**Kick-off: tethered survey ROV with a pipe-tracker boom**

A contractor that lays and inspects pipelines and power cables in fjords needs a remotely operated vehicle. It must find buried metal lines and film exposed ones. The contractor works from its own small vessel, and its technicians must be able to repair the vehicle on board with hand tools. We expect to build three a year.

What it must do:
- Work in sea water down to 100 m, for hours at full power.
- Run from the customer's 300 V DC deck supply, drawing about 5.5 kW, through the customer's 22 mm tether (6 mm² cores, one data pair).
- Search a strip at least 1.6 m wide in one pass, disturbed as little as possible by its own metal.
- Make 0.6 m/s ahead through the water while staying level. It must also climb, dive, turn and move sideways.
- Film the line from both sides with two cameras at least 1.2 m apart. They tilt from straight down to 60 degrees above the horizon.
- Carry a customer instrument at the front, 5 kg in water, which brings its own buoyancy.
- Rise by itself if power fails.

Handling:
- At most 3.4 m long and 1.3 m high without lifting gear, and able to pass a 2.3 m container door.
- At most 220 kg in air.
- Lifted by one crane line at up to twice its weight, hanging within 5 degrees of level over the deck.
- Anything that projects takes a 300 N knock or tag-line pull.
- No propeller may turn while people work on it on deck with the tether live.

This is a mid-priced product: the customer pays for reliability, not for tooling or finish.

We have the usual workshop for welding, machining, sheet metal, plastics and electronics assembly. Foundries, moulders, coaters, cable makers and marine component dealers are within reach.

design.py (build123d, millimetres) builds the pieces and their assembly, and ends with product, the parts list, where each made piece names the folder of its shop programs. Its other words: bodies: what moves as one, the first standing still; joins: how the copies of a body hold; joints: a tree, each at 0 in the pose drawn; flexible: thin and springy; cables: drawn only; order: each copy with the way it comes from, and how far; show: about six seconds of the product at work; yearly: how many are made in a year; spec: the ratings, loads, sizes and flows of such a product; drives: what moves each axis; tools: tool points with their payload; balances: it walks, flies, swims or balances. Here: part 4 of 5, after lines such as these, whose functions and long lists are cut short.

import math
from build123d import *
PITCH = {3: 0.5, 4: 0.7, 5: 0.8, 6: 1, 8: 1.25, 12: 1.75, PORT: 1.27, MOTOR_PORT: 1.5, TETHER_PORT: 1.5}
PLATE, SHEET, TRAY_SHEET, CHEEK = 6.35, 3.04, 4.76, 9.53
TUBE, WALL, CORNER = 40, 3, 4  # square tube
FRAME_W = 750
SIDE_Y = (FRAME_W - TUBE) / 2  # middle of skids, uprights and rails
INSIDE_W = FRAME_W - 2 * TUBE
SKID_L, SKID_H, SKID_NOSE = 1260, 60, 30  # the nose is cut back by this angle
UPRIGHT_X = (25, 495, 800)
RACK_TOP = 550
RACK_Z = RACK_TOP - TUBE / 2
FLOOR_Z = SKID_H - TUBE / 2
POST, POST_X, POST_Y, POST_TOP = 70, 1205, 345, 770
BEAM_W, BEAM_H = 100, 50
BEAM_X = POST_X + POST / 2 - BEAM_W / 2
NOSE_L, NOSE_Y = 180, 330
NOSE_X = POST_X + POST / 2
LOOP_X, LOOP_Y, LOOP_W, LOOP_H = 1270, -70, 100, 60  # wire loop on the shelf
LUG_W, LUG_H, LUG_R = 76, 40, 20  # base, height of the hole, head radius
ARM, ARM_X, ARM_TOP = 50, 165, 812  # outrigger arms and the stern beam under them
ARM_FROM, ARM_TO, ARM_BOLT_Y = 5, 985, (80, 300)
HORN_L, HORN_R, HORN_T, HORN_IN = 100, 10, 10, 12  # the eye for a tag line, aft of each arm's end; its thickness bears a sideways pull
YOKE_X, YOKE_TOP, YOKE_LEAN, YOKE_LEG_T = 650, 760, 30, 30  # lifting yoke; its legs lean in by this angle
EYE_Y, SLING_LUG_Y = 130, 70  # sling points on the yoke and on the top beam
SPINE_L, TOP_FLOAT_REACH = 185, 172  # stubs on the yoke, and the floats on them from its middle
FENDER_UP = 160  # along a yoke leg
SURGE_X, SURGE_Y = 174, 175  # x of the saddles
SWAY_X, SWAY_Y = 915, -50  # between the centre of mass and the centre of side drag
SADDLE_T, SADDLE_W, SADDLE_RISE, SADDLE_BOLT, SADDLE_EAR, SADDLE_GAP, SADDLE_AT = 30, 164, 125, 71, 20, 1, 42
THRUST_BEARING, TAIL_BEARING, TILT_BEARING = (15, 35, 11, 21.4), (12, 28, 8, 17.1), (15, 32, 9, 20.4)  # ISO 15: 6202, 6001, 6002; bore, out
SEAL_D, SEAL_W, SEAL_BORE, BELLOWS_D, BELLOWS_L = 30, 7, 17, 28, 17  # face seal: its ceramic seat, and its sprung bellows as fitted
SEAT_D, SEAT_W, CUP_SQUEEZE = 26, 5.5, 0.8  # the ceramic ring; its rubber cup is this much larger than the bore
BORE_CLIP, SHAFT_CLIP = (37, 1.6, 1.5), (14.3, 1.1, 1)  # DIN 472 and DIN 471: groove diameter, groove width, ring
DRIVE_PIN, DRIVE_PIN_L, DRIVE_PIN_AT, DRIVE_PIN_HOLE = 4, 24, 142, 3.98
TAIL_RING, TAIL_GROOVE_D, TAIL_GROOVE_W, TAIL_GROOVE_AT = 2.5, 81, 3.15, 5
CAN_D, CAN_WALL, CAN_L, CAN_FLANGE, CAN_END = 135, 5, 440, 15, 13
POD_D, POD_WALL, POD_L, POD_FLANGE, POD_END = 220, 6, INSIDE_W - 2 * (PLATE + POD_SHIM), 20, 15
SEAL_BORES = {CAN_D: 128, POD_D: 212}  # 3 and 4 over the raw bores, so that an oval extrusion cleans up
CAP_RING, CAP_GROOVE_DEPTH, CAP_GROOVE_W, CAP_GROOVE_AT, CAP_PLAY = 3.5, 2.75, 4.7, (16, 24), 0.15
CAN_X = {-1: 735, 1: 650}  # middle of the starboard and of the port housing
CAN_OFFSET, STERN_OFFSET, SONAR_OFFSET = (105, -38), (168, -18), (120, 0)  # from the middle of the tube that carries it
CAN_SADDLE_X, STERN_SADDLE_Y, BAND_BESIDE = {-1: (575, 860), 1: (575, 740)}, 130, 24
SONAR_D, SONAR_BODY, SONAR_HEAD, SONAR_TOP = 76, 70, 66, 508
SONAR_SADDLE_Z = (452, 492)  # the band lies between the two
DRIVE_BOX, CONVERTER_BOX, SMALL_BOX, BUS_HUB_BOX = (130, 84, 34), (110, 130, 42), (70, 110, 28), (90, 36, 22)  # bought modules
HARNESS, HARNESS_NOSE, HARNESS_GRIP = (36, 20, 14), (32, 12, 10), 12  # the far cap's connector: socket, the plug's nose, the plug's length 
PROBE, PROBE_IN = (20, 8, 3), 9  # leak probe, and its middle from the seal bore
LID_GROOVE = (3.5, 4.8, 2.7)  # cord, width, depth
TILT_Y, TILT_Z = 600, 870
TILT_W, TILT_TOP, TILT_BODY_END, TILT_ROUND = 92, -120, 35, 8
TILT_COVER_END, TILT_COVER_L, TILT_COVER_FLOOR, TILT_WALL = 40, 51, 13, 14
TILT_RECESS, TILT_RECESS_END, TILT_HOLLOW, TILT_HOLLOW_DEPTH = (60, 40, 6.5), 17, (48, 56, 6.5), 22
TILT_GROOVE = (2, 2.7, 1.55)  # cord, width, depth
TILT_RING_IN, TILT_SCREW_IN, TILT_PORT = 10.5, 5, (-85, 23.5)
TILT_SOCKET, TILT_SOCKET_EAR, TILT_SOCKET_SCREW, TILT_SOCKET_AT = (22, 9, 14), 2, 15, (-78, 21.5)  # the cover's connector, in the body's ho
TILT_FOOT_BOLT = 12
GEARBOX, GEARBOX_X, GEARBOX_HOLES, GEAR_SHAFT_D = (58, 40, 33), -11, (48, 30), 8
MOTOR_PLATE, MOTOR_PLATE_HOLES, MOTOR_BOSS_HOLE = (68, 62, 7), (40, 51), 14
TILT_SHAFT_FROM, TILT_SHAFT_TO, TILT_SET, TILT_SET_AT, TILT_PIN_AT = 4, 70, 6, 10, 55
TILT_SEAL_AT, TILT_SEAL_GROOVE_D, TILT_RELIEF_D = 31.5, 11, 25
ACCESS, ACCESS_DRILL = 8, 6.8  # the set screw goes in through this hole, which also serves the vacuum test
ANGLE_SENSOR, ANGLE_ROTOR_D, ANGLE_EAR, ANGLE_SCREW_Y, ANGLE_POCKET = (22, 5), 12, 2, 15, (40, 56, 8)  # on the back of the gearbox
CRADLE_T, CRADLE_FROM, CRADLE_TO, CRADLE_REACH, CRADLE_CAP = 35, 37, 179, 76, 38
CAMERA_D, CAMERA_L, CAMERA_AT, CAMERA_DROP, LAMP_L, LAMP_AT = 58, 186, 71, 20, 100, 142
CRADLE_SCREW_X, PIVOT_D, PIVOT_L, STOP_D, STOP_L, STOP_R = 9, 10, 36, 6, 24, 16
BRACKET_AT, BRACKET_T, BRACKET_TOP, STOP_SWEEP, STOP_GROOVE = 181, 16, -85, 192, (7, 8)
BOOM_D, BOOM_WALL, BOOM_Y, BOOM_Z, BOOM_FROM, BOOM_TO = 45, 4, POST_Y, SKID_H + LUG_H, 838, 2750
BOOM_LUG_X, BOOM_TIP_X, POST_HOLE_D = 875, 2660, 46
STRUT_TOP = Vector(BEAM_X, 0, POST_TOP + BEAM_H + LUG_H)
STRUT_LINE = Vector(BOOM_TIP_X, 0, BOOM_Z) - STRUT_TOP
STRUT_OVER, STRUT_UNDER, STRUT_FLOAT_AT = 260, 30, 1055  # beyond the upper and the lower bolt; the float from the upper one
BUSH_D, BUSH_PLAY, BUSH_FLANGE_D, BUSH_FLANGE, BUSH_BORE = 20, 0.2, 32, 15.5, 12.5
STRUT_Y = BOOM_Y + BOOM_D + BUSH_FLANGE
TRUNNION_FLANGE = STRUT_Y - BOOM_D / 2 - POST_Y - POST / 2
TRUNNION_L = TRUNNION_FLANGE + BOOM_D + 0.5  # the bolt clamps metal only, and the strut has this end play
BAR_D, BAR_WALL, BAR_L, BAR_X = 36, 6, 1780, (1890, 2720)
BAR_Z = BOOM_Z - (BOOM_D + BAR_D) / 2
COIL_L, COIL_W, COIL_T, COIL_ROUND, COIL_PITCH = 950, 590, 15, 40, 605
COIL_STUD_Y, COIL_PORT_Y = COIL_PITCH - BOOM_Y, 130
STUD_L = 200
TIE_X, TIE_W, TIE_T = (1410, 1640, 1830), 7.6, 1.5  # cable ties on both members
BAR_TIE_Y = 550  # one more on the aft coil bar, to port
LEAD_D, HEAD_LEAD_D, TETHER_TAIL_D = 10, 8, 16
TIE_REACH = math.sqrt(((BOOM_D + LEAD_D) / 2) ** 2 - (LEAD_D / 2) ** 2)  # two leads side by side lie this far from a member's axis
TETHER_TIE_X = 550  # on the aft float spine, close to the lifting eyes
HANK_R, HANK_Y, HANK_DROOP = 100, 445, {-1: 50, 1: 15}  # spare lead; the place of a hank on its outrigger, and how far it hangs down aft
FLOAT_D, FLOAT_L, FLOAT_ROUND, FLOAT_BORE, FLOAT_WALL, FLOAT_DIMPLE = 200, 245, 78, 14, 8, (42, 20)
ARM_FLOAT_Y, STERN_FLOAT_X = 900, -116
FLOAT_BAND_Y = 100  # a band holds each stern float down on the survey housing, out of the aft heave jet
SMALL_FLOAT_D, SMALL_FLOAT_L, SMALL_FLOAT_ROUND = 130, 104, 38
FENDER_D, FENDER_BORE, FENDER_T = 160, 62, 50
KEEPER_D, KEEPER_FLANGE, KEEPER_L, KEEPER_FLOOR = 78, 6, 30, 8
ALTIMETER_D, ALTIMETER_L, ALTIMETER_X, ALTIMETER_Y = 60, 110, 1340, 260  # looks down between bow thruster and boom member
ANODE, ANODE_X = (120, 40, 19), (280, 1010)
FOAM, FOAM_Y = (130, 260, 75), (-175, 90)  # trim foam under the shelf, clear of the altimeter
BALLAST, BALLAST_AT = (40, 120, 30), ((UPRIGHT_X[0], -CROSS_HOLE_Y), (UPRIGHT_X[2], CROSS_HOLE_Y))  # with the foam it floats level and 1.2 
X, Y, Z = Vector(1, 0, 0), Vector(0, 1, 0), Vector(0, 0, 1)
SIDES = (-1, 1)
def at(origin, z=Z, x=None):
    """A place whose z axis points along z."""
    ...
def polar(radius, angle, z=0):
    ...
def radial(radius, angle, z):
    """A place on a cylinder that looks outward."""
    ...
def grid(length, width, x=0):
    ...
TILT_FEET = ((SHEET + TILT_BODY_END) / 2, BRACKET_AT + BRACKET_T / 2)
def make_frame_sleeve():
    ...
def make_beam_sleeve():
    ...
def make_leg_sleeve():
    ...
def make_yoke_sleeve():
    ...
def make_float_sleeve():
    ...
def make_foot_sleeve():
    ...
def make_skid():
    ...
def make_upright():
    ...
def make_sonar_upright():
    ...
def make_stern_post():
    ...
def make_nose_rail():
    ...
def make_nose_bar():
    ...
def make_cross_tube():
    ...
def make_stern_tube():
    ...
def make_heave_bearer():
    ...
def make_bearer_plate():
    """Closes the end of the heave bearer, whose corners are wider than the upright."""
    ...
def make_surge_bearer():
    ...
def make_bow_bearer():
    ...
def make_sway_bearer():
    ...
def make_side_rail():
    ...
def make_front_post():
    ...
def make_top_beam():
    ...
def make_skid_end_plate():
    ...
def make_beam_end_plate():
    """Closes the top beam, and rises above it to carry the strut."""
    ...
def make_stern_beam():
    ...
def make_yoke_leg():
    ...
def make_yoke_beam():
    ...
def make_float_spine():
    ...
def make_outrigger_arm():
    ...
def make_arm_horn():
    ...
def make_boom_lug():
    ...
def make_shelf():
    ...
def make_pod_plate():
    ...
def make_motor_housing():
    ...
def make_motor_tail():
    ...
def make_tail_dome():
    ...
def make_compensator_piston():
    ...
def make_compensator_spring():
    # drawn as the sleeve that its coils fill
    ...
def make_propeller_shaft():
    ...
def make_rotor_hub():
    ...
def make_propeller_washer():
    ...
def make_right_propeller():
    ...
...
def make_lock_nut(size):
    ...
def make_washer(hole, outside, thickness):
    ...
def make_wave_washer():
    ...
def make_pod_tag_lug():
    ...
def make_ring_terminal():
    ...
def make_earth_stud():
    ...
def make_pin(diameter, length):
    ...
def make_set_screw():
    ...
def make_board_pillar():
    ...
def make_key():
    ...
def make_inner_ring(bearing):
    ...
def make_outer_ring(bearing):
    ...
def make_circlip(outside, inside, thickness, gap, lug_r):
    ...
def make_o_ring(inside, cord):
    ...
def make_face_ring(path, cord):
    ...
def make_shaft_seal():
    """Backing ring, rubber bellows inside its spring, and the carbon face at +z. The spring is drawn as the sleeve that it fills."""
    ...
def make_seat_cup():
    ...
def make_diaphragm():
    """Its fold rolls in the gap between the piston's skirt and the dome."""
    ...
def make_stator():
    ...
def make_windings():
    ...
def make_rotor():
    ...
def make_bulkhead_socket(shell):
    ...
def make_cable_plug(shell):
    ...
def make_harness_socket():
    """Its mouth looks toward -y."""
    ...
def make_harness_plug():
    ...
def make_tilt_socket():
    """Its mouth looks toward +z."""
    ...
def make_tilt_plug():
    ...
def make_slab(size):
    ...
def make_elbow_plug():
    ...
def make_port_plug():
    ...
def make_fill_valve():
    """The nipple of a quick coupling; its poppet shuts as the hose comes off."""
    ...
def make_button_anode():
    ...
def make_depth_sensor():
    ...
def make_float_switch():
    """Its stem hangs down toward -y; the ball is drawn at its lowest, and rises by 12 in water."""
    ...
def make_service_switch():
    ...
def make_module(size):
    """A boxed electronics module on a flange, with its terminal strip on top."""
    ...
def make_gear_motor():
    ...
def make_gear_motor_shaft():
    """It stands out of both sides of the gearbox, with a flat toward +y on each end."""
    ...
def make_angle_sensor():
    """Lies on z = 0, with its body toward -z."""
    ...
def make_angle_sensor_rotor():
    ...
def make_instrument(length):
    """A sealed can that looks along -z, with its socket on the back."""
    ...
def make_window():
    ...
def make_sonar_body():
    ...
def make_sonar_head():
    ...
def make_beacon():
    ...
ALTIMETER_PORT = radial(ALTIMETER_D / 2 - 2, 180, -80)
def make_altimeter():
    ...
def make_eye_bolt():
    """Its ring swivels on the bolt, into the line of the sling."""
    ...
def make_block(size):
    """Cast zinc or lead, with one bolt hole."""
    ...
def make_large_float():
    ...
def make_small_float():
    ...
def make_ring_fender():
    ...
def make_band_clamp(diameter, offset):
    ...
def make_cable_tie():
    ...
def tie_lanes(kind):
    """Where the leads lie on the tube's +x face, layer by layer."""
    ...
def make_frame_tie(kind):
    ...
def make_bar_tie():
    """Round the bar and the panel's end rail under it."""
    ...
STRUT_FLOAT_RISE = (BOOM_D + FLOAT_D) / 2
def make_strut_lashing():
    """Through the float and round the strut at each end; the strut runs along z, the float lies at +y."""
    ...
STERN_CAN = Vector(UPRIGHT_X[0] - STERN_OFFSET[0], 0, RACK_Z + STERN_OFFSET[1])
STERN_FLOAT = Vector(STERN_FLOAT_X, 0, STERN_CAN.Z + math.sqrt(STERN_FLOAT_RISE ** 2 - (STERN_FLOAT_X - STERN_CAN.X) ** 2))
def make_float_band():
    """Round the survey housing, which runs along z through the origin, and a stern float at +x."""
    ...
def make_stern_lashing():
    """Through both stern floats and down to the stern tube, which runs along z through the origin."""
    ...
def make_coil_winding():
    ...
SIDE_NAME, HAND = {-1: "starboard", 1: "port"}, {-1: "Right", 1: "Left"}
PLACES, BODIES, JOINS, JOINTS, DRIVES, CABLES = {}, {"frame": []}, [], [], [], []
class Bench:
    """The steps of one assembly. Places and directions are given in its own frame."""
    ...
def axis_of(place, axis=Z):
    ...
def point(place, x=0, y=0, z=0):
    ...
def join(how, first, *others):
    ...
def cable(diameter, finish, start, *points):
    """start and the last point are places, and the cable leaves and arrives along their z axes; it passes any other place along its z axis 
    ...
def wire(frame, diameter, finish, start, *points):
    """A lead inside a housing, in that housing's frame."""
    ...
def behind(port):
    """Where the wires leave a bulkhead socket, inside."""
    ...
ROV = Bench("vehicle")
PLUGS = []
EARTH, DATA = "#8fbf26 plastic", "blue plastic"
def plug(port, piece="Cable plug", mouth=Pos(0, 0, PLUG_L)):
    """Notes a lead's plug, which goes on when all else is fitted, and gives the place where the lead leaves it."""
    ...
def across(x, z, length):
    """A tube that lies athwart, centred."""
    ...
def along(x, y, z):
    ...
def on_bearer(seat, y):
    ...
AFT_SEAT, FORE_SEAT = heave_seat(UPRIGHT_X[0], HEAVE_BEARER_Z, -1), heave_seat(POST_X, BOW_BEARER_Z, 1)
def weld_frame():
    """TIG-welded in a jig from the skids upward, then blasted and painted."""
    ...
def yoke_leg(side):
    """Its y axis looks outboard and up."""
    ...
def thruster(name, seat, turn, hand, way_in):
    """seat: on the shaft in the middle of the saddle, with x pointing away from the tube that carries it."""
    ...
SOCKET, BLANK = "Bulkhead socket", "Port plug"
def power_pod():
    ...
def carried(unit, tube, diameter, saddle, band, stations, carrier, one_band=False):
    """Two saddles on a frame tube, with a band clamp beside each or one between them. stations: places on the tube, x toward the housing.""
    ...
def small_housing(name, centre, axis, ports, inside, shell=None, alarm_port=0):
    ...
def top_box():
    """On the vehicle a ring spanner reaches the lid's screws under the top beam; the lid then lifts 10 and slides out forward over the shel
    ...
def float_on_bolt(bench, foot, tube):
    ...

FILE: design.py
def outrigger(side):
    name = SIDE_NAME[side]
    body = name + " camera tilt"
    frame = at((ARM_X, side * TILT_Y, TILT_Z), Y * side, -Z)
    drive = Bench(name + " tilt motor", frame)
    motor = [drive.stand("Tilt gear motor", Location()), drive.stand("Tilt motor shaft", Location(), body)]
    drive.bring(motor, Z, 0)
    drive.put("Motor plate", Location(), travel=20)
    drive.put_all("Motor screw", [Pos(x, y, SHEET) for x, y in grid(*GEARBOX_HOLES, GEARBOX_X)], travel=20)
    back = Pos(0, 0, -GEARBOX[2])
    drive.bring([drive.stand("Tilt potentiometer", back), drive.stand("Tilt potentiometer rotor", back, body)], -Z, 15)
    drive.put_all("Board screw", [back * at((x, y, -ANGLE_EAR), -Z) for x, y in ANGLE_SCREWS], travel=15)

    # The bearing is pressed onto the shaft by its inner ring, and only then is the O-ring fitted; a sleeve on the outer ring presses both home
    spindle = Bench(name + " tilt shaft", frame)
    shaft = spindle.put("Tilt shaft", Location(), body=body)
    inner, outer = spindle.bearing("Tilt bearing", Pos(0, 0, TILT_RECESS_END), Z, 60, body)
    join("press", shaft, inner)
    spindle.put("Tilt shaft O-ring", Pos(0, 0, TILT_SEAL_AT), travel=45, body=body)

    unit = Bench(name + " tilt unit", frame)
    join("press", unit.put("Tilt body", Location()), outer)
    unit.take(spindle, -Z, 75)
    unit.take(drive, -Z, 30)
    unit.put_all("Short screw", [at((x, y, 0), -Z) for x, y in grid(*MOTOR_PLATE_HOLES, GEARBOX_X)], travel=45)
    unit.put("Set screw", radial(GEAR_SHAFT_D / 2 - 1 + TILT_SET, 90, TILT_SET_AT), travel=50, body=body)
    unit.put("Access screw", TILT_ACCESS, travel=15)
    unit.put("Button anode", TILT_ANODE, travel=15)
    socket = unit.put("Tilt socket", TILT_SOCKET_PLACE)
    unit.put_all("Board screw", [TILT_SOCKET_PLACE * screw * Pos(0, 0, TILT_SOCKET_EAR) for screw in TILT_SOCKET_SCREWS])
    unit.put("Cover O-ring", Pos(TILT_COVER_X, 0, SHEET + TILT_GROOVE[2] - TILT_GROOVE[0] / 2), -Z, 45)

    # The bulkhead socket is screwed into the loose cover. Its tails, 200 long, end in one plug, which goes on while the cover lies beside the body
    port = at((*TILT_PORT, SHEET - TILT_COVER_L), -Z)
    cover = Bench(name + " tilt cover", frame)
    cover.put("Tilt cover", Pos(0, 0, SHEET))
    cover.put(SOCKET, port, travel=20)
    join("snap", unit.put("Tilt plug", TILT_SOCKET_PLACE), socket)
    unit.take(cover, -Z, 45)
    unit.put_all("Cover screw", [at((x, y, SHEET - TILT_COVER_L + TILT_COVER_SINK), -Z) for x, y in TILT_SCREWS])
    hairpin = [at((-73, 25, -22), X), at((0, 26, -29), X), at((10, 26, -19)), at((0, 26, -9), -X), at((-67, 22, -12), -X)]
    wire(frame, 3, "red plastic", behind(port), *hairpin, TILT_SOCKET_PLACE * Pos(0, 0, TILT_SOCKET[2] + HARNESS_GRIP))
    tails = [TILT_SOCKET_PLACE * at((x, TILT_SOCKET[1] / 2, 4), Y) for x in (-5, 5)]
    wire(frame, 3, "red plastic", tails[0], at((-95, 0, 14 - GEARBOX[2] / 2)))
    wire(frame, 1.5, DATA, tails[1], (-66, -16, 10), (-56, -25, -12), (-32, -26, -27), (-17, -22, -36), (-18, -6, -36), back * at((-ANGLE_SENSOR[0] / 2, 0, -3), -X))

    head = frame * Rot(0, 0, 90 + 90 * side)
    down = X * -side
    cradle = Bench(name + " cradle", head)
    block = cradle.put("Camera cradle", Location(), body=body)
    pins = cradle.put("Pivot pin", Pos(0, 0, CRADLE_TO - PIVOT_L / 2), travel=25, body=body), cradle.put("Stop pin", Pos(0, STOP_R, CRADLE_TO - STOP_L + STOP_GROOVE[1]), travel=20, body=body)
    join("press", block, *pins)
    seats = []
    for piece, z, length in (("Camera", CAMERA_AT, CAMERA_L), ("Lamp", LAMP_AT, LAMP_L)):
        place = at(Vector(0, CRADLE_REACH, z) + down * CAMERA_DROP, -down)
        cans = [cradle.stand(piece, place, body), cradle.stand(piece + " window", place, body)]
        cradle.bring(cans, Y, 40)
        seats.append((cans[0], place * Pos(0, 0, length)))
    cap = cradle.put("Cradle cap", Location(), Y, 40, body)
    cradle.put_all("Cradle screw", [at((k * CRADLE_SCREW_X, CRADLE_REACH + CRADLE_CAP, CRADLE_SCREW_AT), Y) for k in SIDES], body=body)
    for can, _ in seats:
        join("clamp", can, block, cap)
    heading = Vector(0.7 if side > 0 else -0.1, -side, 0).normalized()
    elbow = at(point(head * seats[0][1]), Z, heading)
    cradle.put("Elbow plug", head.inverse() * elbow, travel=25, body=body)
    cradle.put("Cable plug", seats[1][1], travel=25, body=body)

    arm = Bench(name + " outrigger")
    beam = arm.tube("Outrigger arm", at((ARM_X, side * ARM_FROM, ARM_TOP - ARM / 2), Y * side, X * -side))
    join("weld", beam, arm.put("Arm horn", at((ARM_X - ARM / 2, side * (ARM_TO - HORN_IN) - HORN_T / 2, ARM_TOP - ARM / 2), Y, -Z), -X))
    feet = [[at((ARM_X + k * TILT_FOOT_BOLT, side * (TILT_Y + z), ARM_TOP - ARM), -Z) for k in SIDES] for z in TILT_FEET]
    arm.take(unit, Z, 20)
    arm.put_all("Foot screw", feet[0], travel=70)
    arm.put("Thrust washer", frame * Pos(0, 0, TILT_BODY_END), travel=45, body=body)
    arm.take(cradle, Y * side, 45)
    join("press", arm.put("Cradle pin", frame * at((-15, 0, TILT_PIN_AT), X), Z, 40, body), shaft)
    arm.put("Tilt bracket", frame * Pos(0, 0, BRACKET_AT), travel=25)
    arm.put_all("Foot screw", feet[1], travel=70)
    float_on_bolt(arm, (ARM_X, side * ARM_FLOAT_Y, ARM_TOP), ARM)
    ROV.take(arm, Z, 40)
    ROV.bolt("Arm bolt", [Pos(ARM_X, side * y, ARM_TOP) for y in ARM_BOLT_Y], 8, 2 * ARM, 110)

    JOINTS.append({"name": body, "type": "hinge", "on": "frame", "moves": body, "at": list(point(frame, z=CAMERA_AT)), "axis": [0, -1, 0], "range": [-5, 175]})
    DRIVES.append({"joint": body, "by": motor, "rated": 3.5, "peak": 7, "speed": 48})
    return beam, plug(frame * port, "Elbow plug", ELBOW_MOUTH), (body, elbow * ELBOW_MOUTH), (body, head * seats[1][1] * Pos(0, 0, PLUG_L))


def boom():
    slope = STRUT_LINE.normalized()
    for side in SIDES:
        out = Y * side
        ROV.put("Boom member", along(BOOM_FROM, side * BOOM_Y, BOOM_Z), travel=450)
        ROV.put_all("Member sleeve", [at((x, side * (BOOM_Y - BOOM_D / 2), BOOM_Z), out) for x in (BOOM_LUG_X, BOOM_TIP_X)], -out)
        ROV.bolt("Boom bolt", [at((BOOM_LUG_X, side * (BOOM_Y - BOOM_D / 2), BOOM_Z), -out)], 12, BOOM_D + PLATE, 80, washer=True)
        frame = at(STRUT_TOP + out * STRUT_Y, slope, Y)
        strut = Bench(SIDE_NAME[side] + " strut", frame)
        tube = strut.put("Boom strut", Location())
        for piece, flange, z in (("Strut trunnion", TRUNNION_FLANGE, 0), ("Strut bush", BUSH_FLANGE, STRUT_LINE.length)):
            strut.put(piece, at((-side * (BOOM_D / 2 + flange), 0, z), X * side), X * -side)
        buoy = strut.put("Large float", Pos(0, STRUT_FLOAT_RISE, STRUT_FLOAT_AT), Y)
        join("tie", strut.put("Strut lashing", Pos(0, 0, STRUT_FLOAT_AT), "tied"), tube, buoy)
        ROV.take(strut, out, 60)
        ROV.bolt("Strut bolt", [at(STRUT_TOP + out * (POST_Y + POST / 2 + TRUNNION_L), out)], 12, TRUNNION_L + CHEEK, 80, washer=True, nut_washer=True)
        ROV.bolt("Tip bolt", [at(STRUT_TOP + STRUT_LINE + out * (STRUT_Y + BOOM_D / 2), out)], 12, 2 * BOOM_D + BUSH_FLANGE, 130, washer=True, nut_washer=True)

    array = Bench("coil array")
    under, middle, ports = BAR_Z - BAR_D / 2 - COIL_T, sum(BAR_X) / 2, []
    for k, heading in ((-1, -X), (0, -Y), (1, -Y)):
        coil = Bench(f"coil {k + 2}", Pos(middle, k * COIL_PITCH, under))
        panel = coil.put("Coil panel", Location())
        join("glue", panel, coil.put("Coil boss", Pos(0, COIL_PORT_Y, COIL_T), travel=20))  # solvent cement
        port = at((0, COIL_PORT_Y, COIL_T + SOCKET_STEM), Z, heading)
        coil.put(SOCKET, port, travel=20)
        # Wound into the groove and spliced to the socket's two tails; one pour then fills groove and well. Wire, tails and resin are one piece
        join("glue", panel, coil.put("Coil winding", Location(), "wound"))
        coil.put_all("Coil stud", [at((x, y, 0), -Z) for x, y in grid(BAR_X[1] - BAR_X[0], 2 * COIL_STUD_Y)], travel=STUD_L + 5)
        array.take(coil, Z, 20)
        ports.append(coil.frame * port)
    array.put_all("Coil bar", [across(x, BAR_Z, BAR_L) for x in BAR_X], Z, STUD_L)
    top = BAR_Z + BAR_D / 2
    floats = [(BAR_X[1], side * COIL_STUD_Y) for side in SIDES]
    array.put_all("Small float", [Pos(x, y, top) for x, y in floats], travel=STUD_L)
    array.put_all("Nylon nut", [Pos(x, y, top + SMALL_FLOAT_L * ((x, y) in floats)) for x in BAR_X for y in STUD_Y if abs(y) != BOOM_Y], travel=STUD_L)
    ROV.take(array, -Z, STUD_L)
    ROV.put_all("Nylon nut", [Pos(x, side * BOOM_Y, BOOM_Z + BOOM_D / 2) for x in BAR_X for side in SIDES], travel=100)
    ROV.put_all("Elbow plug", ports, travel=25)
    return [port * ELBOW_MOUTH for port in ports]


FLOOR_TUBES, UPRIGHTS, RAILS, STERN_POSTS = weld_frame()
for side in SIDES:
    ROV.put_all("Anode", [at((x, side * INSIDE_W / 2, SKID_H / 2), -Y * side) for x in ANODE_X], travel=20)
    ROV.bolt("Housing bolt", [at((x, side * FRAME_W / 2, SKID_H / 2), Y * side) for x in ANODE_X], 8, TUBE + ANODE[2], 70)
for place in [Pos(x, y, SKID_H) for x, y in BALLAST_AT]:
    ROV.put("Ballast weight", place, travel=20)
    ROV.bolt("Ballast bolt", [place * Pos(0, 0, BALLAST[2])], 8, TUBE + BALLAST[2], 90, washer=True)
ROV.put_all("Lifting eye", [at((YOKE_X, side * EYE_Y, YOKE_TOP), Z, Y) for side in SIDES], travel=65)
ROV.put_all("Lock nut M12", [at((YOKE_X, side * EYE_Y, YOKE_TOP - TUBE), -Z) for side in SIDES], travel=25)
ROV.put("Beacon", Pos(BEAM_X, 0, POST_TOP + BEAM_H))
ROV.put("Frame bolt", at((BEAM_X, 0, POST_TOP), -Z), travel=65)
for side in SIDES:
    seat = yoke_leg(side) * at((0, YOKE_LEG_T / 2, FENDER_UP), Y)
    ROV.put("Ring fender", seat)
    ROV.put("Fender keeper", seat * Pos(0, 0, FENDER_T))
    ROV.bolt("Keeper bolt", [seat * Pos(0, 0, FENDER_T + KEEPER_FLOOR - KEEPER_L)], 8, FENDER_T + KEEPER_FLOOR - KEEPER_L + YOKE_LEG_T, 70, washer=True)

AFT_HEAVE = thruster("aft heave", AFT_SEAT, 90, "Right", [axis_of(AFT_SEAT, X) * 60, axis_of(AFT_SEAT) * 170, Y * -700])
FORE_HEAVE = thruster("fore heave", FORE_SEAT, -90, "Left", [axis_of(FORE_SEAT, X) * 50, X * 400])
SWAY = thruster("sway", at((SWAY_X, SWAY_Y, RACK_TOP - 2 * TUBE - SADDLE_RISE), Y, -Z), 90, "Right", [Z * -60, X * -270, Y * 700])
SURGE = {side: thruster(SIDE_NAME[side] + " surge", at((SURGE_X, side * SURGE_Y, SKID_H + TUBE + SADDLE_RISE), -X, Z), 90 * side, HAND[side], [Z * 45, X * -400]) for side in SIDES}
TETHER, POD_MOTORS, POD_SIGNALS = power_pod()
BOX = top_box()
for side in SIDES:
    float_on_bolt(ROV, (YOKE_X + side * TOP_FLOAT_REACH, 0, YOKE_TOP), TUBE)
HEADS = {side: outrigger(side) for side in SIDES}

SIDE_CAN = {}
for side, name, ports, inside in ((-1, "coil driver housing", [[BLANK, SOCKET, BLANK], [SOCKET] * 3], "Coil driver board"), (1, "tracker supply housing", [[SOCKET, SOCKET, BLANK], [SOCKET, BLANK, BLANK]], "Tracker supply")):
    unit, tube, SIDE_CAN[side] = small_housing(name, (CAN_X[side], side * (SIDE_Y + CAN_OFFSET[0]), RACK_Z + CAN_OFFSET[1]), X, ports, inside, alarm_port=int(side > 0))
    carried(unit, tube, CAN_D, "Housing saddle", "Housing band", [at((x, side * SIDE_Y, RACK_Z), X * side, Y * side) for x in CAN_SADDLE_X[side]], RAILS[side])
unit, tube, STERN = small_housing("survey housing", STERN_CAN, Y, [[SOCKET, SOCKET, BLANK], [SOCKET, BLANK, BLANK]], "Attitude sensor", "Survey tube")
carried(unit, tube, CAN_D, "Stern saddle", "Stern band", [at((UPRIGHT_X[0], side * STERN_SADDLE_Y, RACK_Z), Y, -X) for side in SIDES], "Stern tube-1")
SONAR_PLACE = Pos(UPRIGHT_X[0] - SONAR_OFFSET[0], -SIDE_Y, SONAR_TOP)
unit = Bench("sonar", SONAR_PLACE)
unit.bring([unit.stand("Sonar body", Location()), unit.stand("Sonar head", Location())], Z, 0)
carried(unit, "Sonar body-1", SONAR_D, "Sonar saddle", "Sonar band", [at((UPRIGHT_X[0], -SIDE_Y, z), Z, -X) for z in SONAR_SADDLE_Z], "Sonar upright-1", one_band=True)
ALTIMETER_PLACE = Pos(ALTIMETER_X, ALTIMETER_Y, RACK_TOP)
ROV.put("Altimeter", ALTIMETER_PLACE, -Z, 20)
ROV.put("Altimeter screw", ALTIMETER_PLACE * Pos(0, 0, SHEET), travel=25)
join("glue", "Shelf-1", *ROV.put_all("Trim foam", [at((NOSE_X + (NOSE_L - TUBE) / 2, y, RACK_TOP), -Z) for y in FOAM_Y]))  # its lift presses it on
BUOYS = [ROV.put("Large float", at(STERN_FLOAT + Y * side * FLOAT_L / 2, Y), Z) for side in SIDES]
join("tie", ROV.put("Stern lashing", across(UPRIGHT_X[0], RACK_Z, 0), "tied"), "Stern tube-1", *BUOYS)
for side, buoy in zip(SIDES, BUOYS):
    join("clamp", ROV.put("Float band", at(STERN_CAN + Y * side * FLOAT_BAND_Y, Y, STERN_FLOAT - STERN_CAN), "opened"), "Survey tube-1", buoy)
COILS = boom()
SONAR, ALTIMETER = plug(SONAR_PLACE), plug(ALTIMETER_PLACE * ALTIMETER_PORT)
for k, (piece, port) in enumerate(PLUGS):
    ROV.put(piece, port, None if k else [axis_of(port) * 22, Z * -50, Y * -600], 22)  # the aft heave thruster's comes in under the side rail
for k, side in enumerate(SIDES, 1):
    for x in TIE_X:
        join("tie", ROV.put("Cable tie", at((x, side * BOOM_Y, BOOM_Z), X * -side, Y * -side), "tied"), f"Boom member-{k}")
join("tie", ROV.put("Bar tie", at((BAR_X[0], BAR_TIE_Y, BAR_Z), -Y, X), "tied"), "Coil bar-1")


def tie(kind, tube, spot, run, face):
    """Ties leads to one face of a frame tube, at a spot on its axis; gives the place where each of them passes."""
    place = at(spot, run, face)
    join("tie", ROV.put(kind, place, "tied"), tube)
    return [place * Pos(*lane) for lane in tie_lanes(kind)]


def hank(first, second, toward, radius):
    """One turn of spare lead from a tie back to it; toward: the way to its middle."""
    run, start, shift = axis_of(first), point(first), point(second) - point(first)
    quarters = ((toward + run, toward), (toward * 2, -run), (toward - run, -toward))
    return [first, *[at(start + spot * radius + shift * k / 2, way) for k, (spot, way) in enumerate(quarters)], second]


# Every lead is tied so that no free length of it reaches a propeller
BLACK, GREEN, BLUE = "black rubber", "#2f4a42 rubber", "#2b7fd0 rubber"
UNDER_RAIL = {side: tie(kind, RAILS[side], (120, side * SIDE_Y, RACK_Z), X * side, -Z) for side, kind in zip(SIDES, ("Triple tie", "Single tie"))}
ATHWART = [tie(kind, "Heave bearer-1", point(on_bearer(AFT_SEAT, y)), Y, -axis_of(AFT_SEAT)) for kind, y in (("Triple tie", -245), ("Twin tie", -110), ("Twin tie", 110), ("Twin tie", 245))]
PORT_DROP = tie("Single tie", UPRIGHTS[1][0], (UPRIGHT_X[0], SIDE_Y, 310), -Z, X)
cable(LEAD_D, BLACK, POD_MOTORS[4], (287, -442, 552), (268, -412, 498), (215, -348, 490), UNDER_RAIL[-1][0], (72, -316, 476), ATHWART[0][2], (77, -183, 482), AFT_HEAVE)
cable(LEAD_D, BLACK, POD_MOTORS[1], (262, -452, 625), (240, -435, 540), (195, -375, 500), UNDER_RAIL[-1][1], (63, -322, 472), *[lanes[1] for lanes in ATHWART], (52, 308, 442), (76, 346, 388), *PORT_DROP, (110, 356, 232), (195, 340, 225), SURGE[1])
cable(LEAD_D, BLUE, SIDE_CAN[-1][0][1], (380, -484, 495), (290, -465, 465), (210, -410, 470), UNDER_RAIL[-1][2], (54, -328, 468), *[lanes[0] for lanes in ATHWART], *UNDER_RAIL[1], SIDE_CAN[1][0][1])

HANK_Z = SKID_H + LEAD_D / 2 + HANK_R
HANK_X = UPRIGHT_X[1] - (TUBE + LEAD_D) / 2 - HANK_R
ABOVE_HANK, BESIDE_HANK = (tie(kind, UPRIGHTS[-1][1], (UPRIGHT_X[1], -SIDE_Y, z), -Z, -X) for kind, z in (("Single tie", 380), ("Twin tie", HANK_Z)))
UNDER_HANK = at((HANK_X, -SIDE_Y + LEAD_D / 2, SKID_H + LEAD_D / 2), -X)
cable(LEAD_D, BLACK, POD_MOTORS[3], (338, -440, 538), (400, -400, 475), *ABOVE_HANK, *hank(*BESIDE_HANK, -X, HANK_R), UNDER_HANK, (256, -344, 150), SURGE[-1])

INSIDE_RAIL = tie("Twin tie", RAILS[-1], (700, -SIDE_Y, RACK_Z), X, Y)
FORE_DROP = [tie(kind, UPRIGHTS[-1][2], (UPRIGHT_X[2], -SIDE_Y, z), -Z, Y) for kind, z in (("Twin tie", 430), ("Single tie", 300))]
ON_BOW_BEARER = tie("Single tie", "Bow bearer-1", point(on_bearer(FORE_SEAT, -230)), Y, -axis_of(FORE_SEAT))
cable(LEAD_D, BLACK, POD_MOTORS[2], (412, -440, 596), (470, -400, 600), (520, -335, 580), (610, -320, 535), INSIDE_RAIL[0], FORE_DROP[0][0], (775, -290, 362), (738, -175, 345), SWAY)
cable(LEAD_D, BLACK, POD_MOTORS[0], (428, -445, 668), (485, -395, 645), (535, -335, 600), (615, -322, 550), INSIDE_RAIL[1], FORE_DROP[0][1], *FORE_DROP[1], (870, -322, 225), (1120, -296, 190), *ON_BOW_BEARER, (1252, -176, 140), FORE_HEAVE)

UNDER_YOKE = [tie("Single tie", "Yoke beam-1", (YOKE_X, -side * 70, YOKE_TOP - TUBE / 2), -Y, -Z)[0] for side in SIDES]
OUTSIDE_RAIL = tie("Single tie", RAILS[1], (75, SIDE_Y, RACK_Z), -X, Y)
ALTIMETER_LOOP = tie("Twin tie", RAILS[1], (1050, SIDE_Y, RACK_Z), X, -Z)
cable(LEAD_D, BLACK, POD_SIGNALS[0], (425, 448, 692), (490, 385, 700), (575, 190, 700), *UNDER_YOKE, (715, -190, 675), BOX[0])
cable(LEAD_D, BLACK, POD_SIGNALS[2], (352, 450, 600), (302, 484, 578), (302, 490, 525), SIDE_CAN[1][0][0])
cable(LEAD_D, BLACK, POD_SIGNALS[1], (262, 442, 645), (170, 412, 545), *OUTSIDE_RAIL, (-85, 368, 518), STERN[1][0])
cable(LEAD_D, BLACK, STERN[0][1], (-150, -350, 538), (-172, -364, 586), (-134, -358, 616), SONAR)
cable(LEAD_D, BLUE, SIDE_CAN[1][1][0], *hank(*ALTIMETER_LOOP[::-1], -Z, 0.75 * HANK_R), (1135, 308, 488), ALTIMETER)

ON_MEMBER = {side: [[at((x, side * (BOOM_Y + TIE_REACH), BOOM_Z + k * LEAD_D / 2), X) for x in TIE_X] for k in SIDES] for side in SIDES}
ON_FLOOR = [tie("Single tie", FLOOR_TUBES[-1], (POST_X, y, FLOOR_Z), Y, -X)[0] for y in (-140, 140)]
COIL_LEADS = (  # two are tied along the starboard boom member; the third crosses on the foremost floor tube to the port one
    [(1085, -403, 200), (1190, -392, 108), *ON_MEMBER[-1][0], (2020, -389, 105), (2130, -448, 120)],
    [(1095, -415, 205), (1190, -398, 124), *ON_MEMBER[-1][1], (2030, -374, 118), (2150, -348, 135), (2255, -270, 130), (2305, -110, 122)],
    [(1065, -390, 215), (1125, -280, 110), *ON_FLOOR, (1135, 265, 100), (1105, 345, 138), (1175, 394, 122), (1270, 388, 104), *ON_MEMBER[1][0], (2060, 380, 100), (2180, 396, 108), (2272, 456, 116), (2305, 560, 122)],
)
for start, lead, coil in zip(SIDE_CAN[-1][1], COIL_LEADS, COILS):
    over = (point(start).Z - RACK_Z) / 2 + 72  # the upper leads fall outside the lower one
    cable(LEAD_D, BLACK, start, at(point(start) + (X - Z) * over, -Z), *lead, coil)

for side, ports in ((-1, (BOX[1], BOX[2], BOX[3])), (1, (BOX[7], BOX[6], BOX[5]))):
    arm, tilt, camera, lamp = HEADS[side]
    arch = [(385, 545, 1055), (385, 520, 945), (300, 520, 855)] if side > 0 else [(215, -520, 1075), (240, -470, 980), (245, -490, 880)]
    body, mouth = camera
    tied_on = [(body, spot) for spot in (point(lamp[1], z=55) - Y * side * 6, point(mouth, z=-ELBOW_L) + Vector(0, side * 22, 22), point(mouth) + Z * 14)]  # the lamp's lead goes with the camera's, out of the head's sweep
    leads = ([tilt, (122, side * 486, 836)], [camera, *arch, (146, side * 514, 830)], [lamp, *tied_on, *[Vector(spot) + Vector(9, side * 9, 9) for spot in arch], (146, side * 530, 822)])
    on_arm = tie("Hank tie", arm, (ARM_X, side * HANK_Y, ARM_TOP - ARM / 2), Y * -side, -X)
    on_post = tie("Bundle tie", STERN_POSTS[side], (ARM_X, side * SIDE_Y, 640), -Z, Y * side)[::side]
    on_rail = tie("Bundle tie", RAILS[side], (465, side * SIDE_Y, RACK_Z), X, Z)[::side]
    droop = -X.rotate(Axis.Y, -HANK_DROOP[side])
    for k, (lead, port, post, rail) in enumerate(zip(leads, ports, on_post, on_rail)):
        first, second = on_arm[4 - 2 * k:6 - 2 * k][::side]
        down = point(second) + Vector(7 - 2 * k, -side * 44, -46)
        along_the_rail = [post, point(post) + Vector(26, side * (14 - 3 * k), 7 * k - 62), rail * Pos(0, 0, -140 - 25 * k), rail, at((YOKE_X, point(rail).Y + side * 36, RACK_TOP + 18), X)]
        cable(HEAD_LEAD_D, GREEN, *lead, *hank(first, second, droop, HANK_R + 8 * k), down, *along_the_rail, (735 - 10 * k, side * 335, 600), (738 - 10 * k, point(port).Y + side * 55, 640), port)
LOOP_ENDS = [Pos(LOOP_X, LOOP_Y + side * LOOP_W / 2, RACK_TOP + SHEET) for side in SIDES]
cable(3, "stainless steel", LOOP_ENDS[0], (LOOP_X, LOOP_Y, RACK_TOP + SHEET + LOOP_H), LOOP_ENDS[1])  # takes the payload's lanyard
BECKET = Vector(ARM_X - ARM / 2 - HORN_L, ARM_TO - HORN_IN, ARM_TOP - ARM / 2)
cable(5, "#3a3538 fabric", at(BECKET, -Y), BECKET + Vector(12, -28, -28), BECKET + Vector(60, -58, -85), at((ARM_X - 6, ARM_FLOAT_Y, ARM_TOP - ARM - 18), (-1, 0, -0.5)))  # for a boat hook

# The lifting line with its two slings, and the tether, which is seized to it so that no pull reaches the plug. The black tail is moulded
# onto the yellow tether where they meet
HITCH, HEAD_OF_LINE = Vector(YOKE_X, 0, 1200), Vector(YOKE_X, 0, 1800)
for side in SIDES:
    eye = Vector(YOKE_X, side * (EYE_Y - 7), YOKE_TOP + 52)
    cable(22, "#e8c44a fabric", at(eye, HITCH - eye), at(HITCH, eye - HITCH))
cable(40, "#3a3538 fabric", at(HITCH), at(HEAD_OF_LINE, -Z))
SEIZED_AT = [HITCH + Z * height for height in (220, 440)]
TETHER_WAY = [HEAD_OF_LINE - X * 28, *map(Vector, ((760, -110, 1930), (941, -250, 1739), (1001, -380, 1436), (1170, -520, 1056), (1392, -680, 660), (1604, -820, 345), (1910, -980, 173), (2411, -1200, 71)))]
TETHER_BENDS = [at(b, (c - b).normalized() + (b - a).normalized()) for a, b, c in zip(TETHER_WAY, TETHER_WAY[1:], TETHER_WAY[2:])] + [at(TETHER_WAY[-1], (1, -0.4, -0.12))]
MESSENGER = [Pos(axis_of(bend).cross(Y).normalized() * 15) * bend for bend in TETHER_BENDS]
# The tail is tied to the frame by the yoke, and its bight stays slack however the lifting line leans
ON_SPINE = tie("Tether tie", "Float spine-1", (TETHER_TIE_X, 0, YOKE_TOP - TUBE / 2), -X, -Y)
TETHER_TAIL = [(370, -470, 705), (450, -470, 715), (505, -400, 725), (560, -240, 740), (620, -105, 740), (600, -50, 740), *ON_SPINE, (455, -48, 745), (370, -135, 805), (390, -165, 935)]
cable(TETHER_TAIL_D, BLACK, TETHER, *TETHER_TAIL, (480, -125, 1040), (590, -30, 1280), *[at(spot - X * 28) for spot in SEIZED_AT], at(TETHER_WAY[0], -Z))
cable(22, "#eec277 rubber", at(TETHER_WAY[0]), *TETHER_BENDS[:-1], TETHER_BENDS[-1] * Rot(180, 0, 0))
cable(8, "#3a3538 fabric", at(HEAD_OF_LINE), *MESSENGER[:-1], MESSENGER[-1] * Rot(180, 0, 0))  # the messenger, by which the lifting line is hauled up


def seizing(place, radius, turns=5, cord=5):
    cable(cord, "#a03a48 fabric", *[place * at(polar(radius, 60 * k, cord * (k / 6 - turns / 2)), polar(1 if k < 6 * turns else -1, 60 * k + 90), Z) for k in range(6 * turns + 1)])


seizing(Pos(HITCH + Z * 25), 22.5, turns=10)
for spot in SEIZED_AT:
    seizing(Pos(spot - X * 8), 30.5)
for bend, beside in zip(TETHER_BENDS[3:-1], MESSENGER[3:]):
    seizing(Pos((point(beside) - point(bend)).normalized() * 4) * bend, 17.5)

# On these two slings the vehicle hangs within 4 degrees of level while its coils are awash. For every lift through the air the bight of the nose sling,
# 940 long between the lugs of the top beam, is hooked into the hitch too: it draws the hitch over the centre of mass. Here it lies stowed
STOWED = [(BEAM_X + x, y, POST_TOP + BEAM_H + z) for x, y, z in ((0, 130, 14), (-4, 215, 5), (14, 250, 5), (38, 215, 5), (42, 80, 5))]
SLING_ENDS = [at((BEAM_X, side * SLING_LUG_Y, POST_TOP + BEAM_H + LUG_H), Y * side) for side in SIDES]
cable(10, "#d8d2cc fabric", SLING_ENDS[0], *[(x, -y, z) for x, y, z in STOWED], *STOWED[::-1], SLING_ENDS[1])


def placed(piece, shape):
    return [place * shape for place in PLACES[piece]]


if __name__ == "__main__":
    assembly = Compound(children=[
        *placed("Skid", make_skid()),  # Skid
        *placed("Upright", make_upright()),  # Upright
        *placed("Sonar upright", make_sonar_upright()),  # Sonar upright
        *placed("Front post", make_front_post()),  # Front post
        *placed("Top beam", make_top_beam()),  # Top beam
        *placed("Nose rail", make_nose_rail()),  # Nose rail
        *placed("Surge bearer", make_surge_bearer()),  # Surge bearer
        *placed("Boom lug", make_boom_lug()),  # Boom lug
        *placed("Sling lug", make_boom_lug()),  # Sling lug
        *placed("Shelf", make_shelf()),  # Shelf
        *placed("Yoke leg", make_yoke_leg()),  # Yoke leg

        *placed("Skid end plate", make_skid_end_plate()),  # Skid end plate
        *placed("Beam end plate", make_beam_end_plate()),  # Beam end plate
        *placed("Floor tube", make_cross_tube()),  # Floor tube
        *placed("Rack tube", make_cross_tube()),  # Rack tube
        *placed("Side rail", make_side_rail()),  # Side rail
        *placed("Stern tube", make_stern_tube()),  # Stern tube
        *placed("Heave bearer", make_heave_bearer()),  # Heave bearer
        *placed("Bearer plate", make_bearer_plate()),  # Bearer plate
        *placed("Bow bearer", make_bow_bearer()),  # Bow bearer
        *placed("Sway bearer", make_sway_bearer()),  # Sway bearer
        *placed("Nose bar", make_nose_bar()),  # Nose bar
        *placed("Stern post", make_stern_post()),  # Stern post
        *placed("Stern beam", make_stern_beam()),  # Stern beam
        *placed("Yoke beam", make_yoke_beam()),  # Yoke beam
        *placed("Float spine", make_float_spine()),  # Float spine
        *placed("Outrigger arm", make_outrigger_arm()),  # Outrigger arm
        *placed("Arm horn", make_arm_horn()),  # Arm horn
        *placed("Floor sleeve", make_frame_sleeve()),  # Floor sleeve
        *placed("Rack sleeve", make_frame_sleeve()),  # Rack sleeve
        *placed("Leg sleeve", make_leg_sleeve()),  # Leg sleeve
        *placed("Beam sleeve", make_beam_sleeve()),  # Beam sleeve
        *placed("Yoke sleeve", make_yoke_sleeve()),  # Yoke sleeve
        *placed("Float sleeve", make_float_sleeve()),  # Float sleeve
        *placed("Foot sleeve", make_foot_sleeve()),  # Foot sleeve
        *placed("Pod plate", make_pod_plate()),  # Pod plate
        *placed("Motor housing", make_motor_housing()),  # Motor housing
        *placed("Motor tail", make_motor_tail()),  # Motor tail
        *placed("Nozzle spider", make_nozzle_spider()),  # Nozzle spider
        *placed("Propeller cone", make_propeller_cone()),  # Propeller cone
        *placed("Rotor hub", make_rotor_hub()),  # Rotor hub
        *placed("Propeller shaft", make_propeller_shaft()),  # Propeller shaft
        *placed("Propeller washer", make_propeller_washer()),  # Propeller washer
        *placed("Right propeller", make_right_propeller()),  # Right propeller
        *placed("Left propeller", make_left_propeller()),  # Left propeller
        *placed("Tail dome", make_tail_dome()),  # Tail dome
        *placed("Compensator piston", make_compensator_piston()),  # Compensator piston
        *placed("Nozzle", make_nozzle()),  # Nozzle
        *placed("Compensator spring", make_compensator_spring()),  # Compensator spring
        *placed("Thruster saddle", make_thruster_saddle()),  # Thruster saddle
        *placed("Saddle cap", make_saddle_cap()),  # Saddle cap
        *placed("Housing saddle", make_housing_saddle()),  # Housing saddle
        *placed("Stern saddle", make_stern_saddle()),  # Stern saddle
        *placed("Sonar saddle", make_sonar_saddle()),  # Sonar saddle
        *placed("Housing tube", make_housing_tube()),  # Housing tube
        *placed("Survey tube", make_housing_tube()),  # Survey tube
        *placed("Housing cap", make_housing_cap()),  # Housing cap
        *placed("Pod tube", make_pod_tube()),  # Pod tube
        *placed("Pod cap", make_pod_cap()),  # Pod cap
        *placed("Pod signal cap", make_pod_signal_cap()),  # Pod signal cap
        *placed("Housing tray", make_housing_tray()),  # Housing tray
        *placed("Pod tray", make_pod_tray()),  # Pod tray
        *placed("Tray steady", make_tray_steady()),  # Tray steady
        *placed("Heat wedge", make_heat_wedge()),  # Heat wedge
        *placed("Wedge spring", make_wedge_spring()),  # Wedge spring
        *placed("Fuse board", make_fuse_board()),  # Fuse board
        *placed("Branch board", make_branch_board()),  # Branch board
        *placed("Coil driver board", make_coil_driver_board()),  # Coil driver board
        *placed("Control board", make_control_board()),  # Control board
        *placed("Top box", make_top_box()),  # Top box
        *placed("Box lid", make_box_lid()),  # Box lid
        *placed("Box tray", make_box_tray()),  # Box tray
        *placed("Tilt body", make_tilt_body()),  # Tilt body
        *placed("Tilt cover", make_tilt_cover()),  # Tilt cover
        *placed("Motor plate", make_motor_plate()),  # Motor plate
        *placed("Tilt shaft", make_tilt_shaft()),  # Tilt shaft
        *placed("Camera cradle", make_camera_cradle()),  # Camera cradle
        *placed("Cradle cap", make_cradle_cap()),  # Cradle cap
        *placed("Tilt bracket", make_tilt_bracket()),  # Tilt bracket
        *placed("Strut bush", make_strut_bush()),  # Strut bush
        *placed("Strut trunnion", make_strut_trunnion()),  # Strut trunnion
        *placed("Member sleeve", make_member_sleeve()),  # Member sleeve
        *placed("Fender keeper", make_fender_keeper()),  # Fender keeper
        *placed("Boom member", make_boom_member()),  # Boom member
        *placed("Boom strut", make_boom_strut()),  # Boom strut
        *placed("Coil bar", make_coil_bar()),  # Coil bar
        *placed("Coil panel", make_coil_panel()),  # Coil panel
        *placed("Coil boss", make_coil_boss()),  # Coil boss
        *placed("Board screw", make_cap_screw(3, 6)),  # Board screw
        *placed("Earth screw", make_cap_screw(4, 6)),  # Earth screw
        *placed("Motor screw", make_cap_screw(4, 8)),  # Motor screw
        *placed("Short screw", make_cap_screw(4, 8)),  # Short screw
        *placed("Tray screw", make_cap_screw(4, 10)),  # Tray screw
        *placed("Cap screw", make_cap_screw(4, 12)),  # Cap screw
        *placed("Spider screw", make_cap_screw(4, 16)),  # Spider screw
        *placed("Steady screw", make_cap_screw(4, 16)),  # Steady screw
        *placed("Nozzle screw", make_cap_screw(4, 25)),  # Nozzle screw
        *placed("Tail screw, thread lock", make_cap_screw(4, 50)),  # Tail screw, thread lock
        *placed("Cover screw", make_cap_screw(4, 50)),  # Cover screw
        *placed("Pod earth screw", make_cap_screw(5, 8)),  # Pod earth screw
        *placed("Lid screw", make_hexagon_bolt(5, 20)),  # Lid screw
        *placed("Cradle screw", make_cap_screw(5, 55)),  # Cradle screw
        *placed("Pod screw", make_cap_screw(6, 16)),  # Pod screw
        *placed("Propeller screw, thread lock", make_cap_screw(6, 35)),  # Propeller screw, thread lock
        *placed("Foot screw", make_cap_screw(6, 65)),  # Foot screw
        *placed("Altimeter screw", make_cap_screw(8, 20)),  # Altimeter screw
        *placed("Saddle screw", make_cap_screw(8, 40)),  # Saddle screw
        *placed("Box screw", make_cap_screw(8, 55)),  # Box screw
        *placed("Frame bolt", make_cap_screw(8, 60)),  # Frame bolt
        *placed("Standoff bolt", make_cap_screw(8, 65)),  # Standoff bolt
        *placed("Housing bolt", make_cap_screw(8, 70)),  # Housing bolt
        *placed("Keeper bolt", make_cap_screw(8, 70)),  # Keeper bolt
        *placed("Ballast bolt", make_cap_screw(8, 90)),  # Ballast bolt
        *placed("Arm bolt", make_cap_screw(8, 110)),  # Arm bolt
        *placed("Boom bolt", make_hexagon_bolt(12, 80)),  # Boom bolt
        *placed("Strut bolt", make_hexagon_bolt(12, 80)),  # Strut bolt
        *placed("Tip bolt", make_hexagon_bolt(12, 130)),  # Tip bolt
        *placed("Float bolt", make_hexagon_bolt(12, 300)),  # Float bolt
        *placed("Lock nut M5", make_lock_nut(5)),  # Lock nut M5
        *placed("Lock nut M8", make_lock_nut(8)),  # Lock nut M8
        *placed("Lock nut M12", make_lock_nut(12)),  # Lock nut M12
        *placed("Washer M8", make_washer(*WASHER[8])),  # Washer M8
        *placed("Washer M12", make_washer(*WASHER[12])),  # Washer M12
        *placed("Set screw", make_set_screw()),  # Set screw
        *placed("Access screw", make_cap_screw(ACCESS, 8)),  # Access screw
        *placed("Drive pin", make_pin(DRIVE_PIN, DRIVE_PIN_L)),  # Drive pin
        *placed("Pivot pin", make_pin(PIVOT_D, PIVOT_L)),  # Pivot pin
        *placed("Stop pin", make_pin(STOP_D, STOP_L)),  # Stop pin
        *placed("Wave washer", make_wave_washer()),  # Wave washer
        *placed("Earth terminal", make_ring_terminal()),  # Earth terminal
        *placed("Pod earth terminal", make_pod_tag_lug()),  # Pod earth terminal
        *placed("Earth stud", make_earth_stud()),  # Earth stud
        *placed("Cradle pin", make_pin(DRIVE_PIN, 30)),  # Cradle pin
        *placed("Board pillar", make_board_pillar()),  # Board pillar
        *placed("Coil stud", make_hexagon_bolt(12, STUD_L)),  # Coil stud
        *placed("Nylon nut", make_lock_nut(12)),  # Nylon nut
        *placed("Lifting eye", make_eye_bolt()),  # Lifting eye
        *placed("Rotor key", make_key()),  # Rotor key
        *placed("Shaft circlip", make_circlip(18.4, SHAFT_CLIP[0], SHAFT_CLIP[2], 3.3, 9)),  # Shaft circlip
        *placed("Bore circlip", make_circlip(BORE_CLIP[0], 30.6, BORE_CLIP[2], 6.8, 15.2)),  # Bore circlip
        *placed("Thrust bearing inner ring", make_inner_ring(THRUST_BEARING)),  # Thrust bearing inner ring
        *placed("Thrust bearing outer ring", make_outer_ring(THRUST_BEARING)),  # Thrust bearing outer ring
        *placed("Tail bearing inner ring", make_inner_ring(TAIL_BEARING)),  # Tail bearing inner ring
        *placed("Tail bearing outer ring", make_outer_ring(TAIL_BEARING)),  # Tail bearing outer ring
        *placed("Tilt bearing inner ring", make_inner_ring(TILT_BEARING)),  # Tilt bearing inner ring
        *placed("Tilt bearing outer ring", make_outer_ring(TILT_BEARING)),  # Tilt bearing outer ring
        *placed("Thrust washer", make_washer(15.3, 26, CRADLE_FROM - TILT_BODY_END)),  # Thrust washer
        *placed("Tail O-ring", make_o_ring(TAIL_GROOVE_D, TAIL_RING)),  # Tail O-ring
        *placed("Tilt shaft O-ring", make_o_ring(TILT_SEAL_GROOVE_D, TAIL_RING)),  # Tilt shaft O-ring
        *placed("Housing O-ring", make_o_ring(SEAL_BORES[CAN_D] - 2 * CAP_GROOVE_DEPTH, CAP_RING)),  # Housing O-ring
        *placed("Pod O-ring", make_o_ring(SEAL_BORES[POD_D] - 2 * CAP_GROOVE_DEPTH, CAP_RING)),  # Pod O-ring
        *placed("Lid O-ring", make_face_ring(LID_RING, LID_GROOVE[0])),  # Lid O-ring
        *placed("Cover O-ring", make_face_ring(TILT_RING, TILT_GROOVE[0])),  # Cover O-ring
        *placed("Shaft seal", make_shaft_seal()),  # Shaft seal
        *placed("Seal seat", make_washer(SEAL_BORE, SEAT_D, SEAT_W)),  # Seal seat
        *placed("Seat cup", make_seat_cup()),  # Seat cup
        *placed("Diaphragm", make_diaphragm()),  # Diaphragm
        *placed("Motor stator", make_stator()),  # Motor stator
        *placed("Motor windings", make_windings()),  # Motor windings
        *placed("Motor rotor", make_rotor()),  # Motor rotor
        *placed("Tilt gear motor", make_gear_motor()),  # Tilt gear motor
        *placed("Tilt motor shaft", make_gear_motor_shaft()),  # Tilt motor shaft
        *placed("Tilt potentiometer", make_angle_sensor()),  # Tilt potentiometer
        *placed("Tilt potentiometer rotor", make_angle_sensor_rotor()),  # Tilt potentiometer rotor
        *placed("Bulkhead socket", make_bulkhead_socket(SIGNAL_SHELL)),  # Bulkhead socket
        *placed("Cable plug", make_cable_plug(SIGNAL_SHELL)),  # Cable plug
        *placed("Thruster socket", make_bulkhead_socket(MOTOR_SHELL)),  # Thruster socket
        *placed("Thruster plug", make_cable_plug(MOTOR_SHELL)),  # Thruster plug
        *placed("Tether socket", make_bulkhead_socket(TETHER_SHELL)),  # Tether socket
        *placed("Tether plug", make_cable_plug(TETHER_SHELL)),  # Tether plug
        *placed("Harness socket", make_harness_socket()),  # Harness socket
        *placed("Harness plug", make_harness_plug()),  # Harness plug
        *placed("Tilt socket", make_tilt_socket()),  # Tilt socket
        *placed("Tilt plug", make_tilt_plug()),  # Tilt plug
        *placed("Leak probe", make_slab(PROBE)),  # Leak probe
        *placed("Elbow plug", make_elbow_plug()),  # Elbow plug
        *placed("Port plug", make_port_plug()),  # Port plug
        *placed("Fill valve", make_fill_valve()),  # Fill valve
        *placed("Depth sensor", make_depth_sensor()),  # Depth sensor
        *placed("Service switch", make_service_switch()),  # Service switch
        *placed("Float switch", make_float_switch()),  # Float switch
        *placed("Motor drive", make_module(DRIVE_BOX)),  # Motor drive
        *placed("Converter", make_module(CONVERTER_BOX)),  # Converter
        *placed("Tether modem", make_module(SMALL_BOX)),  # Tether modem
        *placed("Bus hub", make_module(BUS_HUB_BOX)),  # Bus hub
        *placed("Video encoder", make_module(SMALL_BOX)),  # Video encoder
        *placed("Tracker supply", make_module(SMALL_BOX)),  # Tracker supply
        *placed("Attitude sensor", make_module(SMALL_BOX)),  # Attitude sensor
        *placed("Camera", make_instrument(CAMERA_L)),  # Camera
        *placed("Camera window", make_window()),  # Camera window
        *placed("Lamp", make_instrument(LAMP_L)),  # Lamp
        *placed("Lamp window", make_window()),  # Lamp window
        *placed("Sonar body", make_sonar_body()),  # Sonar body
        *placed("Sonar head", make_sonar_head()),  # Sonar head
        *placed("Beacon", make_beacon()),  # Beacon
        *placed("Altimeter", make_altimeter()),  # Altimeter
        *placed("Anode", make_block(ANODE)),  # Anode
        *placed("Button anode", make_button_anode()),  # Button anode
        *placed("Ballast weight", make_block(BALLAST)),  # Ballast weight
        *placed("Large float", make_large_float()),  # Large float
        *placed("Small float", make_small_float()),  # Small float
        *placed("Ring fender", make_ring_fender()),  # Ring fender
        *placed("Trim foam", make_slab(FOAM)),  # Trim foam
        *placed("Housing band", make_band_clamp(CAN_D, CAN_OFFSET)),  # Housing band
        *placed("Stern band", make_band_clamp(CAN_D, STERN_OFFSET)),  # Stern band
        *placed("Sonar band", make_band_clamp(SONAR_D, SONAR_OFFSET)),  # Sonar band
        *placed("Float band", make_float_band()),  # Float band
        *placed("Cable tie", make_cable_tie()),  # Cable tie
        *placed("Bar tie", make_bar_tie()),  # Bar tie
        *placed("Single tie", make_frame_tie("Single tie")),  # Single tie
        *placed("Twin tie", make_frame_tie("Twin tie")),  # Twin tie
        *placed("Triple tie", make_frame_tie("Triple tie")),  # Triple tie
        *placed("Bundle tie", make_frame_tie("Bundle tie")),  # Bundle tie
        *placed("Hank tie", make_frame_tie("Hank tie")),  # Hank tie
        *placed("Tether tie", make_frame_tie("Tether tie")),  # Tether tie
        *placed("Strut lashing", make_strut_lashing()),  # Strut lashing
        *placed("Stern lashing", make_stern_lashing()),  # Stern lashing
        *placed("Coil winding", make_coil_winding()),  # Coil winding
    ])

ALUMINIUM, SHEET_ALUMINIUM, STAINLESS, ACETAL = "aluminium 6061-T6", "aluminium 5052-H32", "stainless steel 316", "acetal (POM)"
LAMINATE = "phenolic laminate"  # the boom must not conduct, or the coils would see it
PALE, DARK, ANODISED, BLACK_PLASTIC, YELLOW = "#b5abaa paint", "#26282c paint", "#202226 anodised aluminium", "#1c1d20 plastic", "#f5c518 plastic"
MOTOR = "frameless torque motor 85 x 46, bore 51, 4.6 N m, 1900 rpm, 300 V winding, Hall sensors"
GEAR_MOTOR = "worm gear motor 24 V 10 rpm, 3.5 N m, 58 x 40, double shaft 8 mm, with Hall encoder"
POTENTIOMETER = "hollow-shaft potentiometer 10k, 340 degrees, for an 8 mm D shaft"
SEAL_SEAT = "face seal seat 17 x 30 x 7, alumina in an NBR cup"


def made(folder, material, finish):
    return {"folder": folder, "material": material, "finish": finish}


def fastener(standard):
    return {"bought": standard, "material": STAINLESS, "finish": "stainless steel"}


def unit(name, material, finish, grams, *threads):
    return {"bought": name, "material": material, "finish": finish, "grams": grams} | ({"threads": list(threads)} if threads else {})


def thread(male, size, z0, z1, x=0, y=0):
    return {"male": male, "d": size, "pitch": PITCH.get(size, 1.5), "from": [x, y, z0], "to": [x, y, z1]}


def coupling(male, z=0, size=COUPLING_D):
    return thread(male, size, z + PLUG_AT, z + SOCKET_L)


def socket(name, grams, shell):
    return unit(name, STAINLESS, "stainless steel", grams, thread(True, shell[0], -SOCKET_STEM, 0), coupling(True, size=shell[2]))


def spin(turns, *names):
    return {name + " propeller": 360 * turns * (-1 if name.startswith(("port", "fore")) else 1) for name in names}


def look(angle):
    return {"port camera tilt": angle, "starboard camera tilt": angle}


product = {
    "name": "Tethered underwater survey ROV with pipe-tracker boom",
    "yearly": 3,
    "balances": True,
    "pieces": {
        "Skid": made("skid", ALUMINIUM, PALE),
        "Upright": made("upright", ALUMINIUM, PALE),
        "Sonar upright": made("sonar_upright", ALUMINIUM, PALE),
        "Front post": made("front_post", ALUMINIUM, PALE),
        "Top beam": made("top_beam", ALUMINIUM, PALE),
        "Nose rail": made("nose_rail", ALUMINIUM, PALE),
        "Surge bearer": made("surge_bearer", ALUMINIUM, PALE),
        "Boom lug": made("boom_lug", ALUMINIUM, PALE),
        "Sling lug": made("boom_lug", ALUMINIUM, PALE),
        "Shelf": made("shelf", ALUMINIUM, PALE),
        "Yoke leg": made("yoke_leg", ALUMINIUM, PALE),
        "Skid end plate": made("skid_end_plate", ALUMINIUM, PALE),
        "Beam end plate": made("beam_end_plate", ALUMINIUM, PALE),
        "Floor tube": made("cross_tube", ALUMINIUM, PALE),
        "Rack tube": made("cross_tube", ALUMINIUM, DARK),
        "Side rail": made("side_rail", ALUMINIUM, DARK),
        "Stern tube": made("stern_tube", ALUMINIUM, DARK),
        "Heave bearer": made("heave_bearer", ALUMINIUM, DARK),
        "Bearer plate": made("bearer_plate", ALUMINIUM, DARK),
        "Bow bearer": made("bow_bearer", ALUMINIUM, PALE),
        "Sway bearer": made("sway_bearer", ALUMINIUM, DARK),
        "Nose bar": made("nose_bar", ALUMINIUM, DARK),
        "Stern post": made("stern_post", ALUMINIUM, DARK),
        "Stern beam": made("stern_beam", ALUMINIUM, DARK),
        "Yoke beam": made("yoke_beam", ALUMINIUM, DARK),
        "Float spine": made("float_spine", ALUMINIUM, DARK),
        "Outrigger arm": made("outrigger_arm", ALUMINIUM, DARK),
        "Arm horn": made("arm_horn", ALUMINIUM, DARK),
        "Floor sleeve": made("frame_sleeve", ALUMINIUM, PALE),
        "Rack sleeve": made("frame_sleeve", ALUMINIUM, DARK),
        "Leg sleeve": made("leg_sleeve", ALUMINIUM, PALE),
        "Beam sleeve": made("beam_sleeve", ALUMINIUM, DARK),
        "Yoke sleeve": made("yoke_sleeve", ALUMINIUM, DARK),
        "Float sleeve": made("float_sleeve", ALUMINIUM, DARK),
        "Foot sleeve": made("foot_sleeve", ALUMINIUM, DARK),
        "Pod plate": made("pod_plate", ALUMINIUM, "#55533f paint"),
        "Motor housing": made("motor_housing", ALUMINIUM, ANODISED),
        "Motor tail": made("motor_tail", ALUMINIUM, ANODISED),
        "Nozzle spider": made("nozzle_spider", ALUMINIUM, ANODISED),
        "Propeller cone": made("propeller_cone", ALUMINIUM, ANODISED),
        "Rotor hub": made("rotor_hub", ALUMINIUM, "aluminium"),
        "Propeller shaft": made("propeller_shaft", STAINLESS, "stainless steel"),
        "Propeller washer": made("propeller_washer", STAINLESS, "stainless steel"),
        "Right propeller": made("right_propeller", ALUMINIUM, "#55565a anodised aluminium"),
        "Left propeller": made("left_propeller", ALUMINIUM, "#55565a anodised aluminium"),
        "Tail dome": made("tail_dome", ACETAL, BLACK_PLASTIC),
